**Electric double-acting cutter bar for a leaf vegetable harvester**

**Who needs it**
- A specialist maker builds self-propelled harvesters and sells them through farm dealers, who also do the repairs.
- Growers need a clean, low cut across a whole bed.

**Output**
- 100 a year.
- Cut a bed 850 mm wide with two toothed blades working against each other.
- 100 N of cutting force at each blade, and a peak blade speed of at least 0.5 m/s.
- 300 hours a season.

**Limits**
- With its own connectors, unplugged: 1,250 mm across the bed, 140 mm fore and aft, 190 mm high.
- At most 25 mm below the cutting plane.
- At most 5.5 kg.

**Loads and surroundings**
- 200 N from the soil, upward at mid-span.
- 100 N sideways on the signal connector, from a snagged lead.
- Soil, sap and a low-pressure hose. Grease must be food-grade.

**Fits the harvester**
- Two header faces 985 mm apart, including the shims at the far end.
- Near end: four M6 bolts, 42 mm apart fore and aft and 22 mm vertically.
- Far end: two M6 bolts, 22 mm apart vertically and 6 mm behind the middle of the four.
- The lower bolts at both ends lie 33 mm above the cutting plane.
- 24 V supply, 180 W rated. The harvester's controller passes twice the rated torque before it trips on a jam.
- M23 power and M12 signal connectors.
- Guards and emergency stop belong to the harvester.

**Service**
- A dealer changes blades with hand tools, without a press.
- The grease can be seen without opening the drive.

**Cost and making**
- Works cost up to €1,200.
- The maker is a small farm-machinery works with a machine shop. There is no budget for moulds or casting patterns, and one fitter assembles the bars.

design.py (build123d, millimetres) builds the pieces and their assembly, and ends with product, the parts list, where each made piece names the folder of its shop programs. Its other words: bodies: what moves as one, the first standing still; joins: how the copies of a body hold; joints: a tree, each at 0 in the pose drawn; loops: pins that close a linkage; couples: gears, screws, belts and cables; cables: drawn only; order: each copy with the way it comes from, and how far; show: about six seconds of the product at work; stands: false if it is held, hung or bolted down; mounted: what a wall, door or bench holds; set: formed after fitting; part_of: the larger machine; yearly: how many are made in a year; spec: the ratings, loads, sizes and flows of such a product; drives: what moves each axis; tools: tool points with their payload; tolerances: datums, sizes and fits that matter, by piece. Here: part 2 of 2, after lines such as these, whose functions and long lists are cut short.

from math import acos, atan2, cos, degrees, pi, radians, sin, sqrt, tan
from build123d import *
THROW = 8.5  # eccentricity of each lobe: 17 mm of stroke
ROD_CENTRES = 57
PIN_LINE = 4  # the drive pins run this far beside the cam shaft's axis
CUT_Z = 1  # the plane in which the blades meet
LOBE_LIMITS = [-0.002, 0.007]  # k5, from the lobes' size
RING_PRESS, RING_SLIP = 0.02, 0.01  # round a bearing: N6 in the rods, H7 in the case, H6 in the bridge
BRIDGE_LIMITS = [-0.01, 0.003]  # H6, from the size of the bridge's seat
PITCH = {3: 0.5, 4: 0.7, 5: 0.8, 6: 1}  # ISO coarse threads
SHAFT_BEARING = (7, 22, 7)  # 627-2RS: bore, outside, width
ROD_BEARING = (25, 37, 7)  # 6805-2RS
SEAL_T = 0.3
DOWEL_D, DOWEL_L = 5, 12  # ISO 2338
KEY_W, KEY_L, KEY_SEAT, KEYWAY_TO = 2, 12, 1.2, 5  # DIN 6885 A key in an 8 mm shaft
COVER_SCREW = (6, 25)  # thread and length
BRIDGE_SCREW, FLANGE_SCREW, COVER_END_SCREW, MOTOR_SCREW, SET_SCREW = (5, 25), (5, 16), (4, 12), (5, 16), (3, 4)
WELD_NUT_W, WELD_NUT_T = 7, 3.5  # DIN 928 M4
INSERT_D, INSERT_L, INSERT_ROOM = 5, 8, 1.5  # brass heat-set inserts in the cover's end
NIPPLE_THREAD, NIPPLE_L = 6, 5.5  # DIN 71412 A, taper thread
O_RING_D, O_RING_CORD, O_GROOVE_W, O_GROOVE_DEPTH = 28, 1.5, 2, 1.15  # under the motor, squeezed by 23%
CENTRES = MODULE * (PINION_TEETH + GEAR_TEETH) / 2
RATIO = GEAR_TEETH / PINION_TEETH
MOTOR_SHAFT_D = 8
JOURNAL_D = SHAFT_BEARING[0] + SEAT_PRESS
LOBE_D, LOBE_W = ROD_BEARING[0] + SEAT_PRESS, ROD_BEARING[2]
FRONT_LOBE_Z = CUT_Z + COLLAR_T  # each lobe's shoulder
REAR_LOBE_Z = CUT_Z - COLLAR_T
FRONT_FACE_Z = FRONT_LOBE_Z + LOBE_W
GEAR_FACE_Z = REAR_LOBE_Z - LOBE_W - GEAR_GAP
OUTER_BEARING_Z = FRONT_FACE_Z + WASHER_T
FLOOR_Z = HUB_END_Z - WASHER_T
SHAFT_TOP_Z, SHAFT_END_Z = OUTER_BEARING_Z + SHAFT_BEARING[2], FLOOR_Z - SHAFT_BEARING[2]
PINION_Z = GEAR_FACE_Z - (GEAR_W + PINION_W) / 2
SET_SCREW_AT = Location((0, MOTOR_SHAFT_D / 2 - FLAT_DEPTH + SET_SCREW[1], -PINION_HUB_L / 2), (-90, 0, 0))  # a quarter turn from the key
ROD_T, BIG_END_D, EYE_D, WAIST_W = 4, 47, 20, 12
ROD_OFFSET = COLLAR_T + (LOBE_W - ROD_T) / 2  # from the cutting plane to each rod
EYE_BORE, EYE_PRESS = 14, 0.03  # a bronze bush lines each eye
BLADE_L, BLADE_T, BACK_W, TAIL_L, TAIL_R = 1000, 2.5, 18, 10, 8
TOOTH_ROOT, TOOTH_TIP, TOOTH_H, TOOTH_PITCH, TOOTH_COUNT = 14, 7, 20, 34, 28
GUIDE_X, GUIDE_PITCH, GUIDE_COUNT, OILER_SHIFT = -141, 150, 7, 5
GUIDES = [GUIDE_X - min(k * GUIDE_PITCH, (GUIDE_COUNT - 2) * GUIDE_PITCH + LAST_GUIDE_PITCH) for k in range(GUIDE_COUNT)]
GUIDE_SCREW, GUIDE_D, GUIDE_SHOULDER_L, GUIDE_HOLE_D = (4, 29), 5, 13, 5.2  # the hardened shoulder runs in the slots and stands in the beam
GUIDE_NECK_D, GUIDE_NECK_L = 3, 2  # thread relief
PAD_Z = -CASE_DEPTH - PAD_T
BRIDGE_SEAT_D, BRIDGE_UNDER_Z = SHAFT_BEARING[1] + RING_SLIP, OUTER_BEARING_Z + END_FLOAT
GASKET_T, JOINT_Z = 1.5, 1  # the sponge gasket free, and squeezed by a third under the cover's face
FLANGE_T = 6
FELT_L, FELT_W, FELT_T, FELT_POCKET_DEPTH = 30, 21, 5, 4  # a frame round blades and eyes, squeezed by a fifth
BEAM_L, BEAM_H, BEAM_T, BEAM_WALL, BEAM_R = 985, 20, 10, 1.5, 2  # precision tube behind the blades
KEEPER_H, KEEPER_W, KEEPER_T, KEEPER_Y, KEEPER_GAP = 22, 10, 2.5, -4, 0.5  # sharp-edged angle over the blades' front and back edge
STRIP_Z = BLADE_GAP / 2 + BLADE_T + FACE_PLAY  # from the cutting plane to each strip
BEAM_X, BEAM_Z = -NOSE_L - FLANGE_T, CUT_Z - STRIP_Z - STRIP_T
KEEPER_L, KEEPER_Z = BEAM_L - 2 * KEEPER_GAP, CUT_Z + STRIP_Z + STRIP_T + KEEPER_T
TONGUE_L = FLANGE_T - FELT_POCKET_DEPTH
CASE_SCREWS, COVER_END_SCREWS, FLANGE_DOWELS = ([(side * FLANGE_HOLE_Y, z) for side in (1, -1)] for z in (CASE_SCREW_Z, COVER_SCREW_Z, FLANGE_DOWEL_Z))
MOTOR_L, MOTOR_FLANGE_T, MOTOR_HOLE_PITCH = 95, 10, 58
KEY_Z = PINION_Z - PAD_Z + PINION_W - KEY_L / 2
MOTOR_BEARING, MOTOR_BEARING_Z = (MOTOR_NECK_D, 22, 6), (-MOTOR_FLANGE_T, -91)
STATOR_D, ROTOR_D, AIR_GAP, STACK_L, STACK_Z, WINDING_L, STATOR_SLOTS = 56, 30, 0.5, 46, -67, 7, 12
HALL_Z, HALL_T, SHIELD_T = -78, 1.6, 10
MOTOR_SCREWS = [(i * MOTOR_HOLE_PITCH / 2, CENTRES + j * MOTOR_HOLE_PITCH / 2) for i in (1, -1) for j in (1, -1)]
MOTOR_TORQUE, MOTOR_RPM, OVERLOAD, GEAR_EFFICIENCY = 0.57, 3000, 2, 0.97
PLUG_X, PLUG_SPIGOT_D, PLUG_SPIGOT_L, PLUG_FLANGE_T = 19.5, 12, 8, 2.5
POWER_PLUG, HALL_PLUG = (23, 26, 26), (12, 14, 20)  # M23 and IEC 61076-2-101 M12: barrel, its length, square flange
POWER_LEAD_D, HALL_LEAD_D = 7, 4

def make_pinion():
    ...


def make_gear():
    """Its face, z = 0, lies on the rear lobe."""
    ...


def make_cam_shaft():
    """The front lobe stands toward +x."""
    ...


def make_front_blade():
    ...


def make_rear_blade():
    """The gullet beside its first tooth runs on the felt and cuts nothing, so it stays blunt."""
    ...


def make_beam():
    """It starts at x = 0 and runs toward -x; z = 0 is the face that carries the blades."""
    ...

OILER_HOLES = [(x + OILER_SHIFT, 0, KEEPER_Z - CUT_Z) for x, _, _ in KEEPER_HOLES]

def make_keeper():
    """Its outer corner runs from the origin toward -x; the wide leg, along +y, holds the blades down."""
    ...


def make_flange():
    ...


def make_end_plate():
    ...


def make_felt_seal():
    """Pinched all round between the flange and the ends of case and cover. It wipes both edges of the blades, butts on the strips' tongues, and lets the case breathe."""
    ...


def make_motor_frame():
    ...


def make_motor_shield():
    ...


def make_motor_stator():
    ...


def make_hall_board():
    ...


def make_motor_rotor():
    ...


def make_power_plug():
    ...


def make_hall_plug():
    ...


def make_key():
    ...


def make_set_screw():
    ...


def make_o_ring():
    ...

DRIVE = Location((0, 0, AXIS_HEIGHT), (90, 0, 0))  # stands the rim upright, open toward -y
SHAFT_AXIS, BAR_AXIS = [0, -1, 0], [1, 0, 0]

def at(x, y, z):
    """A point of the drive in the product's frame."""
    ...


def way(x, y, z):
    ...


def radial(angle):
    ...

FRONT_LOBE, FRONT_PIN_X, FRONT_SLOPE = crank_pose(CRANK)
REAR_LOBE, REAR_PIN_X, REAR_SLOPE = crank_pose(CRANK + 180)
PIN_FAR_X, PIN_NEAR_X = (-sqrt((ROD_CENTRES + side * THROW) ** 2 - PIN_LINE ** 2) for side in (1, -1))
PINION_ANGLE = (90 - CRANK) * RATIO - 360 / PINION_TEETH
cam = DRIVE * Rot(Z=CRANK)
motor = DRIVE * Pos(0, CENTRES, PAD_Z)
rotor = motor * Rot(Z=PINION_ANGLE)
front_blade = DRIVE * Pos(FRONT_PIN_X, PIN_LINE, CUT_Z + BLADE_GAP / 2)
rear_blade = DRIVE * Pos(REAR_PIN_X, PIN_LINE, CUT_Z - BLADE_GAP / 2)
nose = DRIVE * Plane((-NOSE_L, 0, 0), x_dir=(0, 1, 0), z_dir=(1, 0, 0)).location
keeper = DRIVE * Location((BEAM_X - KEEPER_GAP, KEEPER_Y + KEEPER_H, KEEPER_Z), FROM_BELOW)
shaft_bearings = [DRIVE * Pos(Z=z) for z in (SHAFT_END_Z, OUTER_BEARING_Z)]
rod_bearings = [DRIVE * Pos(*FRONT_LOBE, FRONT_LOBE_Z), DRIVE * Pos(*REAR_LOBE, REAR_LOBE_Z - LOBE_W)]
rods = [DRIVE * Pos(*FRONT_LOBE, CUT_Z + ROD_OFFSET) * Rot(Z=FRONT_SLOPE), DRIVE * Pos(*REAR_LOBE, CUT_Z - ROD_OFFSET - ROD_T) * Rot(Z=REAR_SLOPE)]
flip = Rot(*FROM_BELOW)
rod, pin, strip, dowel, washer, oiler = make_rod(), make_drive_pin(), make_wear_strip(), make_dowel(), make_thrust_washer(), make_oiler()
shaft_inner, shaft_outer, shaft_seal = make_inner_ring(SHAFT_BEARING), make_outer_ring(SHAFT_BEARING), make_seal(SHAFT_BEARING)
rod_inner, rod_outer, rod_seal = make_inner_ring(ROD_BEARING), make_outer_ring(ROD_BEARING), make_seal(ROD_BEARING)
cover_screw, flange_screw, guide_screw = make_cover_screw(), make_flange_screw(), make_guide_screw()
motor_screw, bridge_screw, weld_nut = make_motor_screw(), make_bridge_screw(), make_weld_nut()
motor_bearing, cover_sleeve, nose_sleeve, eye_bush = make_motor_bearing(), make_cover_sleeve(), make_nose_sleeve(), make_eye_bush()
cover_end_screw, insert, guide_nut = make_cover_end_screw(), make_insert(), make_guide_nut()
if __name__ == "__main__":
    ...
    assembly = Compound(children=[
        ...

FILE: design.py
        motor * Pos(Z=O_GROOVE_DEPTH - O_RING_CORD / 2) * make_o_ring(),  # Motor seal-1
        motor * make_motor_frame(),  # Motor frame-1
        motor * make_motor_shield(),  # Motor shield-1
        motor * make_motor_stator(),  # Motor stator-1
        motor * make_hall_board(),  # Motor Hall board-1
        *[motor * Pos(Z=z) * motor_bearing for z in MOTOR_BEARING_Z],  # Motor bearing
        motor * Pos(-PLUG_X, 0, -MOTOR_L) * flip * make_power_plug(),  # Power plug-1
        motor * Pos(PLUG_X, 0, -MOTOR_L) * flip * make_hall_plug(),  # Hall plug-1
        rotor * make_motor_rotor(),  # Motor rotor-1
        *[DRIVE * Pos(x, y, PAD_Z - MOTOR_FLANGE_T) * flip * motor_screw for x, y in MOTOR_SCREWS],  # Motor screw
        rotor * Pos(MOTOR_SHAFT_D / 2 - KEY_SEAT, 0, KEY_Z) * make_key(),  # Key-1
        rotor * Pos(Z=PINION_Z - PAD_Z) * make_pinion(),  # Pinion-1
        rotor * Pos(Z=PINION_Z - PAD_Z) * SET_SCREW_AT * make_set_screw(),  # Set screw-1
        cam * make_cam_shaft(),  # Cam shaft-1
        cam * Pos(Z=GEAR_FACE_Z) * make_gear(),  # Gear-1
        *[cam * Pos(Z=z) * washer for z in (FLOOR_Z, FRONT_FACE_Z)],  # Thrust washer
        *[place * shaft_inner for place in shaft_bearings],  # Shaft bearing inner ring
        *[place * shaft_outer for place in shaft_bearings],  # Shaft bearing outer ring
        *[place * Pos(Z=z) * shaft_seal for place in shaft_bearings for z in (SEAL_T, SHAFT_BEARING[2] - 2 * SEAL_T)],  # Shaft bearing seal
        *[place * rod_inner for place in rod_bearings],  # Rod bearing inner ring
        *[place * rod_outer for place in rod_bearings],  # Rod bearing outer ring
        *[place * Pos(Z=z) * rod_seal for place in rod_bearings for z in (SEAL_T, LOBE_W - 2 * SEAL_T)],  # Rod bearing seal
        *[place * rod for place in rods],  # Rod
        *[place * Pos(-ROD_CENTRES) * eye_bush for place in rods],  # Eye bush
        front_blade * make_front_blade(),  # Front blade-1
        rear_blade * make_rear_blade(),  # Rear blade-1
        front_blade * Pos(Z=BLADE_T) * pin,  # Drive pin-1
        rear_blade * flip * Pos(Z=BLADE_T) * pin,  # Drive pin-2
        DRIVE * Pos(BEAM_X, PIN_LINE, BEAM_Z) * make_beam(),  # Beam-1
        nose * Pos(Z=-FLANGE_T) * make_flange(),  # Flange-1
        nose * Pos(Z=-BEAM_L - 2 * FLANGE_T) * make_end_plate(),  # End plate-1
        nose * Pos(Z=-FELT_POCKET_DEPTH) * make_felt_seal(),  # Felt seal-1
        *[nose * Pos(y, z, -FLANGE_T) * flip * flange_screw for y, z in CASE_SCREWS],  # Flange screw
        *[nose * Pos(y, z, -FLANGE_T) * flip * cover_end_screw for y, z in COVER_END_SCREWS],  # Cover end screw
        *[DRIVE * Pos(BEAM_X, 0, z) * strip for z in (CUT_Z + STRIP_Z, BEAM_Z)],  # Wear strip
        keeper * make_keeper(),  # Keeper-1
        *[DRIVE * Pos(x, PIN_LINE, KEEPER_Z) * guide_screw for x in GUIDES],  # Guide screw
        *[DRIVE * Pos(x, PIN_LINE, BEAM_Z - BEAM_T) * flip * weld_nut for x in GUIDES],  # Weld nut
        *[DRIVE * Pos(x, PIN_LINE, BEAM_Z - BEAM_T - WELD_NUT_T) * flip * guide_nut for x in GUIDES],  # Guide nut
        *[keeper * Location(place, (90, 0, 0)) * oiler for place in OILER_HOLES],  # Oiler
    ])


def copies(name, numbers):
    return [f"{name}-{n}" for n in numbers]


def outer_parts(bearing, n):
    return [f"{bearing} bearing outer ring-{n}", *copies(f"{bearing} bearing seal", (2 * n - 1, 2 * n))]


def whole(bearing, n):
    return [f"{bearing} bearing inner ring-{n}", *outer_parts(bearing, n)]


def put(names, source=None, travel=40):
    step = {"put": [names] if isinstance(names, str) else names}
    return {**step, "from": source, "travel": travel} if source else step


def bought_screw(standard, size):
    return {"bought": f"{standard} M{size[0]}x{size[1]} with DIN 267-28 locking patch", "finish": "zinc steel"}


def thread(male, d, pitch, start, end):
    return [{"male": male, "d": d, "pitch": pitch, "from": [0, 0, start], "to": [0, 0, end]}]


FRONT, BACK, TAIL, TIP, TOP = way(0, 0, 1), way(0, 0, -1), way(1, 0, 0), way(-1, 0, 0), way(0, 1, 0)
INTO_SLIT = [way(-TONGUE_L - KEEPER_GAP, 0, 0), way(0, 0, 40)]
GUIDE_NUMBERS = range(1, GUIDE_COUNT + 1)
SLEEVES = copies("Cover sleeve", (1, 2)) + copies("Nose sleeve", (1, 2))
MOTOR = "brushless DC motor, 70 mm flange, 24 V 180 W 3000 rpm IP65, with Hall sensors, winding thermistor, M23 power plug 30 A and M12 signal plug 8 x 2 A"
SHAFT_UNIT, ROD_UNIT = "sealed ball bearing 627-2RS C3, 7x22x7", "sealed ball bearing 6805-2RS C4, 25x37x7"  # C4, since the big ends are tight on both rings
MOTOR_PARTS = ["Motor frame-1", "Motor shield-1", "Motor stator-1", "Motor Hall board-1", "Motor rotor-1", *copies("Motor bearing", (1, 2)), "Power plug-1", "Hall plug-1"]
HARD_STEEL, HOLDER_STEEL, HOLDER_GREEN = "case-hardening steel 16MnCr5", "structural steel S355", "#5f940a paint"
CAM_TORQUE = round(MOTOR_TORQUE * RATIO * GEAR_EFFICIENCY, 1)


def lead(d, plug_x, end_z):
    """Inside the motor, straight from the back of its plug."""
    return {"d": d, "finish": "black rubber", "through": [["frame", at(plug_x, CENTRES, PAD_Z + z), FRONT] for z in (PLUG_SPIGOT_L - MOTOR_L, end_z)]}


product = {
    "name": "Electric double-acting cutter bar",
    "yearly": 100,
    "part_of": "leaf vegetable harvester",
    "stands": False,
    "mounted": ["Flange-1", "End plate-1"],  # six M6 bolts, with shims at the far end; guards belong to the harvester
    "pieces": {
        "Gear case": {"folder": "gear_case", "material": "aluminium 6061-T6", "finish": "#7a947a paint"},
        "Bearing bridge": {"folder": "bearing_bridge", "material": "aluminium 6061-T6", "finish": "aluminium"},
        "Cover": {"folder": "cover", "material": "copolyester", "finish": "clear"},
        "Cover sleeve": {"folder": "cover_sleeve", "material": "stainless steel 303", "finish": "stainless steel"},
        "Nose sleeve": {"folder": "nose_sleeve", "material": "stainless steel 303", "finish": "stainless steel"},
        "Gasket": {"folder": "gasket", "material": "foam", "finish": "#7a947a foam"},  # closed-cell NBR sponge
        "Pinion": {"folder": "pinion", "material": HARD_STEEL, "finish": "#999292 steel"},
        "Gear": {"folder": "gear", "material": HARD_STEEL, "finish": "#999292 steel"},
        "Cam shaft": {"folder": "cam_shaft", "material": HARD_STEEL, "finish": "#6c8c8b steel"},
        "Rod": {"folder": "rod", "material": "alloy steel 42CrMo4", "finish": "#004a33 paint"},  # plate, tempered as sold
        "Eye bush": {"folder": "eye_bush", "material": "phosphor bronze", "finish": "bronze"},
        "Drive pin": {"folder": "drive_pin", "material": HARD_STEEL, "finish": "#999292 steel", "set": True},
        "Front blade": {"folder": "front_blade", "material": "spring steel", "finish": "#685f5f steel"},  # hardened 65Mn strip
        "Rear blade": {"folder": "rear_blade", "material": "spring steel", "finish": "#685f5f steel"},  # hardened 65Mn strip
        "Wear strip": {"folder": "wear_strip", "material": "stainless spring steel 301", "finish": "stainless steel"},
        "Guide screw": {"folder": "guide_screw", "material": HARD_STEEL, "finish": "zinc steel",
                        "threads": thread(True, GUIDE_SCREW[0], PITCH[GUIDE_SCREW[0]], -GUIDE_SHOULDER_L - GUIDE_NECK_L, -GUIDE_SCREW[1])},
        "Keeper": {"folder": "keeper", "material": HOLDER_STEEL, "finish": HOLDER_GREEN},
        "Beam": {"folder": "beam", "material": HOLDER_STEEL, "finish": HOLDER_GREEN},
        "Flange": {"folder": "flange", "material": HOLDER_STEEL, "finish": HOLDER_GREEN},
        "End plate": {"folder": "end_plate", "material": HOLDER_STEEL, "finish": HOLDER_GREEN},
        "Felt seal": {"folder": "felt_seal", "material": "felt", "finish": "grey felt"},
        "Motor frame": {"bought": MOTOR, "material": "aluminium", "finish": "#a7a7a7 paint", "grams": 410},
        "Motor shield": {"bought": MOTOR, "material": "aluminium", "finish": "#a7a7a7 paint", "grams": 55},
        "Motor stator": {"bought": MOTOR, "material": "steel", "finish": "copper", "grams": 580},
        "Motor Hall board": {"bought": MOTOR, "material": "FR4", "finish": "green plastic", "grams": 8},
        "Motor rotor": {"bought": MOTOR, "material": "steel", "finish": "#686f5e steel", "grams": 290},
        "Motor bearing": {"bought": MOTOR, "material": "steel", "finish": "steel", "grams": 10},
        "Power plug": {"bought": MOTOR, "material": "brass", "finish": "nickel", "grams": 50},
        "Hall plug": {"bought": MOTOR, "material": "brass", "finish": "nickel", "grams": 16},
        "Motor seal": {"bought": f"ORING {O_RING_D}x{O_RING_CORD}", "material": "rubber NBR"},
        "Key": {"bought": f"DIN 6885 parallel key {KEY_W}x{KEY_W}x{KEY_L}", "material": "steel", "finish": "steel", "grams": 0.36},
        "Set screw": bought_screw("ISO4026", SET_SCREW),
        "Shaft bearing inner ring": {"bought": SHAFT_UNIT, "material": "steel", "finish": "steel", "grams": 3.5},
        "Shaft bearing outer ring": {"bought": SHAFT_UNIT, "material": "steel", "finish": "steel", "grams": 9},
        "Shaft bearing seal": {"bought": SHAFT_UNIT, "material": "rubber NBR", "finish": "#c1a88a plastic", "grams": 0.2},
        "Rod bearing inner ring": {"bought": ROD_UNIT, "material": "steel", "finish": "steel", "grams": 8},
        "Rod bearing outer ring": {"bought": ROD_UNIT, "material": "steel", "finish": "steel", "grams": 13},
        "Rod bearing seal": {"bought": ROD_UNIT, "material": "rubber NBR", "finish": "#c1a88a plastic", "grams": 0.3},
        "Thrust washer": {"bought": "DIN 988 shim washer 7x13x0.5", "material": "steel", "finish": "steel", "grams": 0.4},
        "Dowel": {"bought": f"ISO2338 {DOWEL_D}x{DOWEL_L}"},
        "Cover screw": bought_screw("ISO7045", COVER_SCREW),
        "Bridge screw": bought_screw("ISO7045", BRIDGE_SCREW),
        "Flange screw": bought_screw("ISO7380", FLANGE_SCREW),
        "Cover end screw": bought_screw("ISO7380", COVER_END_SCREW),
        "Insert": {"bought": f"INSERT M{COVER_END_SCREW[0]}x{INSERT_L}"},
        "Weld nut": {"bought": f"DIN 928 square weld nut M{GUIDE_SCREW[0]}", "material": "mild steel S235", "finish": HOLDER_GREEN, "grams": 1,
                     "threads": thread(False, GUIDE_SCREW[0], PITCH[GUIDE_SCREW[0]], 0, WELD_NUT_T)},
        "Guide nut": {"bought": f"ISO10511 M{GUIDE_SCREW[0]}", "finish": "zinc steel"},
        "Motor screw": bought_screw("ISO4762", MOTOR_SCREW),
        "Oiler": {"bought": "DIN 3410 F5 ball oiler", "material": "steel", "finish": "zinc steel", "grams": 0.5},
        "Grease nipple": {"bought": "DIN 71412 A grease nipple M6x1", "material": "steel", "finish": "zinc steel", "grams": 3, "threads": thread(True, NIPPLE_THREAD, PITCH[NIPPLE_THREAD], 0, -NIPPLE_L)},
    },
    "bodies": {
        "frame": ["Gear case-1"],
        "rotor": ["Motor rotor-1", "Key-1", "Pinion-1", "Set screw-1"],
        "cam": ["Cam shaft-1", "Gear-1", "Dowel-5", *copies("Thrust washer", (1, 2)), *copies("Shaft bearing inner ring", (1, 2)), *copies("Rod bearing inner ring", (1, 2))],
        "front rod": ["Rod-1", "Eye bush-1", *outer_parts("Rod", 1)],
        "rear rod": ["Rod-2", "Eye bush-2", *outer_parts("Rod", 2)],
        "front blade": ["Front blade-1", "Drive pin-1"],
        "rear blade": ["Rear blade-1", "Drive pin-2"],
    },
    "joins": [
        # TIG all round: 1.5 mm fillets on the three sides away from the blades, in a jig with a tongue in the slit; then, with the tongue out, the bevel on the blades' face.
        ["Beam-1", "Flange-1", "weld"],  # that seam is filed flush for the wear strip, through the slit; then the holder is straightened
        ["Beam-1", "End plate-1", "weld"],
        *[[nut, "Beam-1", "weld"] for nut in copies("Weld nut", GUIDE_NUMBERS)],  # each on a pin through its guide hole
        *[[oiler, "Keeper-1", "press"] for oiler in copies("Oiler", GUIDE_NUMBERS)],
        *[[dowel, "Gear case-1", "press"] for dowel in copies("Dowel", (1, 2, 3, 4))],
        ["Gear-1", "Cam shaft-1", "press"],
        ["Dowel-5", "Cam shaft-1", "press"],
        *[[f"{bearing} bearing inner ring-{n}", "Cam shaft-1", "press"] for bearing in ("Shaft", "Rod") for n in (1, 2)],  # on the bench, pushed by these rings
        *[[f"Rod bearing outer ring-{n}", f"Rod-{n}", "press"] for n in (1, 2)],
        *[[f"Eye bush-{n}", f"Rod-{n}", "press"] for n in (1, 2)],
        *[[name, "Cover-1", "press"] for name in SLEEVES],
        *[[insert, "Cover-1", "press"] for insert in copies("Insert", (1, 2))],  # knurled and melted in
        ["Drive pin-1", "Front blade-1", "stake"],  # each tail is drawn back to under 30 HRC first
        ["Drive pin-2", "Rear blade-1", "stake"],
    ],
    # Limits that keep the pressed bearings and bushes tight: nothing else holds a rod on its bearing.
    "tolerances": {
        "Rod": {"features": [{"at": [(ROD_BEARING[1] - RING_PRESS) / 2, 0, ROD_T / 2], "size": "JS6"}]},
        "Eye bush": {"features": [{"at": [(EYE_BORE + EYE_PRESS) / 2, 0, ROD_T / 2], "size": "js7"}]},
        "Bearing bridge": {"features": [{"at": [BRIDGE_SEAT_D / 2, 0, BRIDGE_UNDER_Z + SHAFT_BEARING[2] / 2], "size": BRIDGE_LIMITS}]},
        "Cam shaft": {"features": [*[{"at": [JOURNAL_D / 2, 0, z + SHAFT_BEARING[2] / 2], "size": "js5"} for z in (SHAFT_END_Z, OUTER_BEARING_Z)],
                                   {"at": [THROW + LOBE_D / 2, 0, FRONT_LOBE_Z + LOBE_W / 2], "size": LOBE_LIMITS},
                                   {"at": [-THROW - LOBE_D / 2, 0, REAR_LOBE_Z - LOBE_W / 2], "size": LOBE_LIMITS}]},
    },
    "joints": [
        {"name": "cam", "type": "hinge", "on": "frame", "moves": "cam", "at": at(0, 0, CUT_Z), "axis": SHAFT_AXIS},
        {"name": "motor", "type": "hinge", "on": "frame", "moves": "rotor", "at": at(0, CENTRES, PAD_Z), "axis": SHAFT_AXIS},
        {"name": "front big end", "type": "hinge", "on": "cam", "moves": "front rod", "at": at(*FRONT_LOBE, FRONT_LOBE_Z + LOBE_W / 2), "axis": SHAFT_AXIS},
        {"name": "rear big end", "type": "hinge", "on": "cam", "moves": "rear rod", "at": at(*REAR_LOBE, REAR_LOBE_Z - LOBE_W / 2), "axis": SHAFT_AXIS},
        {"name": "front blade", "type": "slide", "on": "frame", "moves": "front blade", "at": at(GUIDE_X, PIN_LINE, CUT_Z), "axis": BAR_AXIS, "range": [PIN_FAR_X - FRONT_PIN_X, PIN_NEAR_X - FRONT_PIN_X]},
        {"name": "rear blade", "type": "slide", "on": "frame", "moves": "rear blade", "at": at(GUIDE_X, PIN_LINE, CUT_Z), "axis": BAR_AXIS, "range": [PIN_FAR_X - REAR_PIN_X, PIN_NEAR_X - REAR_PIN_X]},
    ],
    "loops": [
        {"between": ["front rod", "front blade"], "at": at(FRONT_PIN_X, PIN_LINE, CUT_Z + ROD_OFFSET + ROD_T / 2), "axis": SHAFT_AXIS},
        {"between": ["rear rod", "rear blade"], "at": at(REAR_PIN_X, PIN_LINE, CUT_Z - ROD_OFFSET - ROD_T / 2), "axis": SHAFT_AXIS},
    ],
    "couples": [{"follows": "motor", "drive": "cam", "ratio": -RATIO, "between": ["Pinion-1", "Gear-1"]}],
    "drives": [{"joint": "cam", "by": ["Motor stator-1", "Motor rotor-1"], "rated": CAM_TORQUE, "peak": OVERLOAD * CAM_TORQUE, "speed": round(6 * MOTOR_RPM / RATIO), "brake": False}],
    "tools": [{"on": "Front blade-1", "at": at(BEAM_X - BEAM_L / 2, PIN_LINE - BACK_W / 2 - TOOTH_H / 2, CUT_Z), "payload_kg": 0}],
    # The speed controller stands in the harvester's control box, behind a 20 A fuse, a main switch and a contactor that the stop button drops.
    # It latches off when the Hall signals stand still for 0.3 s under current (a jam) or the winding passes 120 C, and starts again only after a reset.
    # 24 V rail: harvester battery, 10 A rated, limited to 19 A; controller's bridge, Power plug (30 A a pin), 4 x 2.5 mm2 wires, stator (U, V, W and frame earth).
    # 5 V rail: controller, 30 mA; Hall plug, 7 x 0.25 mm2 wires, Hall board (+5 V, 0 V, three signals and the thermistor's pair back to the controller's inputs).
    "cables": [lead(POWER_LEAD_D, -PLUG_X, STACK_Z - WINDING_L), lead(HALL_LEAD_D, PLUG_X, HALL_Z)],
    # A blade change takes hand tools only: cover and bridge lift off, and with keeper and flange screws out the drive draws off its dowels with the blades.
    # The cam shaft then lifts out with all its bearings; with the felt slit open and the rods swung apart, each blade's pin slips out of its eye.
    "order": [
        put("Gear case-1"),
        put(copies("Dowel", (1, 2)), FRONT),
        put(copies("Dowel", (3, 4)), TIP),
        put("Grease nipple-1", BACK),
        {"group": "rear rod", "steps": [put("Rod-2"), put(whole("Rod", 2), FRONT), put("Eye bush-2", FRONT)]},
        {"group": "front rod", "steps": [put("Rod-1"), put(whole("Rod", 1), FRONT), put("Eye bush-1", FRONT)]},
        {"group": "front blade", "steps": [put("Front blade-1"), put("Drive pin-1", FRONT)]},
        {"group": "blades", "steps": [put("Rear blade-1"), put("Drive pin-2", BACK), put("@front blade", FRONT), put("Felt seal-1", TAIL)]},
        # For the two front bearings the gear lies on a ring anvil, with a packing block under the front collar, so that no ball carries the press.
        {"group": "cam", "steps": [put("Cam shaft-1"), put("@rear rod", BACK), put("Dowel-5", BACK), put("Gear-1", BACK), put("Thrust washer-1", BACK),
                                   put(whole("Shaft", 1), BACK), put("@blades", FRONT), put("@front rod", FRONT), put("Thrust washer-2", FRONT), put(whole("Shaft", 2), FRONT)]},
        put("@cam", FRONT),
        put("Motor seal-1", BACK),
        {"group": "motor", "steps": [put(MOTOR_PARTS), put("Key-1", radial(PINION_ANGLE)), put("Pinion-1", FRONT), put("Set screw-1", radial(PINION_ANGLE + 90))]},
        put("@motor", BACK),
        put(copies("Motor screw", (1, 2, 3, 4)), BACK, MOTOR_L + 10),
        {"group": "holder", "steps": [put("Beam-1"), put(copies("Weld nut", GUIDE_NUMBERS), BACK), put("Flange-1", TAIL), put("End plate-1", TIP),
                                      {"put": ["Wear strip-2"], "path": INTO_SLIT}]},
        put("@holder", TIP, BLADE_L),  # square onto the dowels and the felt
        put(copies("Flange screw", (1, 2)), TIP),
        {"put": ["Wear strip-1"], "path": INTO_SLIT},
        {"group": "keeper", "steps": [put("Keeper-1"), put(copies("Oiler", GUIDE_NUMBERS), TOP)]},
        put("@keeper", FRONT),
        put(copies("Guide screw", GUIDE_NUMBERS), FRONT),
        put(copies("Guide nut", GUIDE_NUMBERS), BACK),
        put("Bearing bridge-1", FRONT),
        put("Gasket-1", FRONT),  # after the case is packed two thirds full with food-grade grease
        {"group": "cover", "steps": [put("Cover-1"), put(SLEEVES, FRONT), put(copies("Insert", (1, 2)), TIP)]},
        {"put": ["@cover"], "path": [way(FELT_T - FELT_POCKET_DEPTH, 0, GASKET_T), way(0, 0, 40)]},  # lowered clear of the felt, then pushed against it
        put(copies("Cover end screw", (1, 2)), TIP),
        put(copies("Cover screw", (1, 2)) + copies("Bridge screw", (1, 2)), FRONT),
    ],
    "show": [{"move": {"cam": 360}, "seconds": 2, "steady": True}, {"move": {"cam": 2520}, "seconds": 4, "steady": True}],
    "spec": {"grams": 4500, "volts": 24, "watts": 180,
             "work": [{"drive": "cam", "by": "motor", "out": "front blade", "travel": 2 * THROW, "newtons": 100, "rated": 1000 * CAM_TORQUE}],
             "loads": [{"joint": "cam", "newton_metres": OVERLOAD * CAM_TORQUE},
                       {"on": "Beam-1", "newtons": 200, "way": BACK, "at": at(BEAM_X - BEAM_L / 2, PIN_LINE, BEAM_Z)},
                       {"on": "Hall plug-1", "newtons": 100, "way": TIP, "at": at(PLUG_X, CENTRES, PAD_Z - MOTOR_L - HALL_PLUG[1])}]},
}
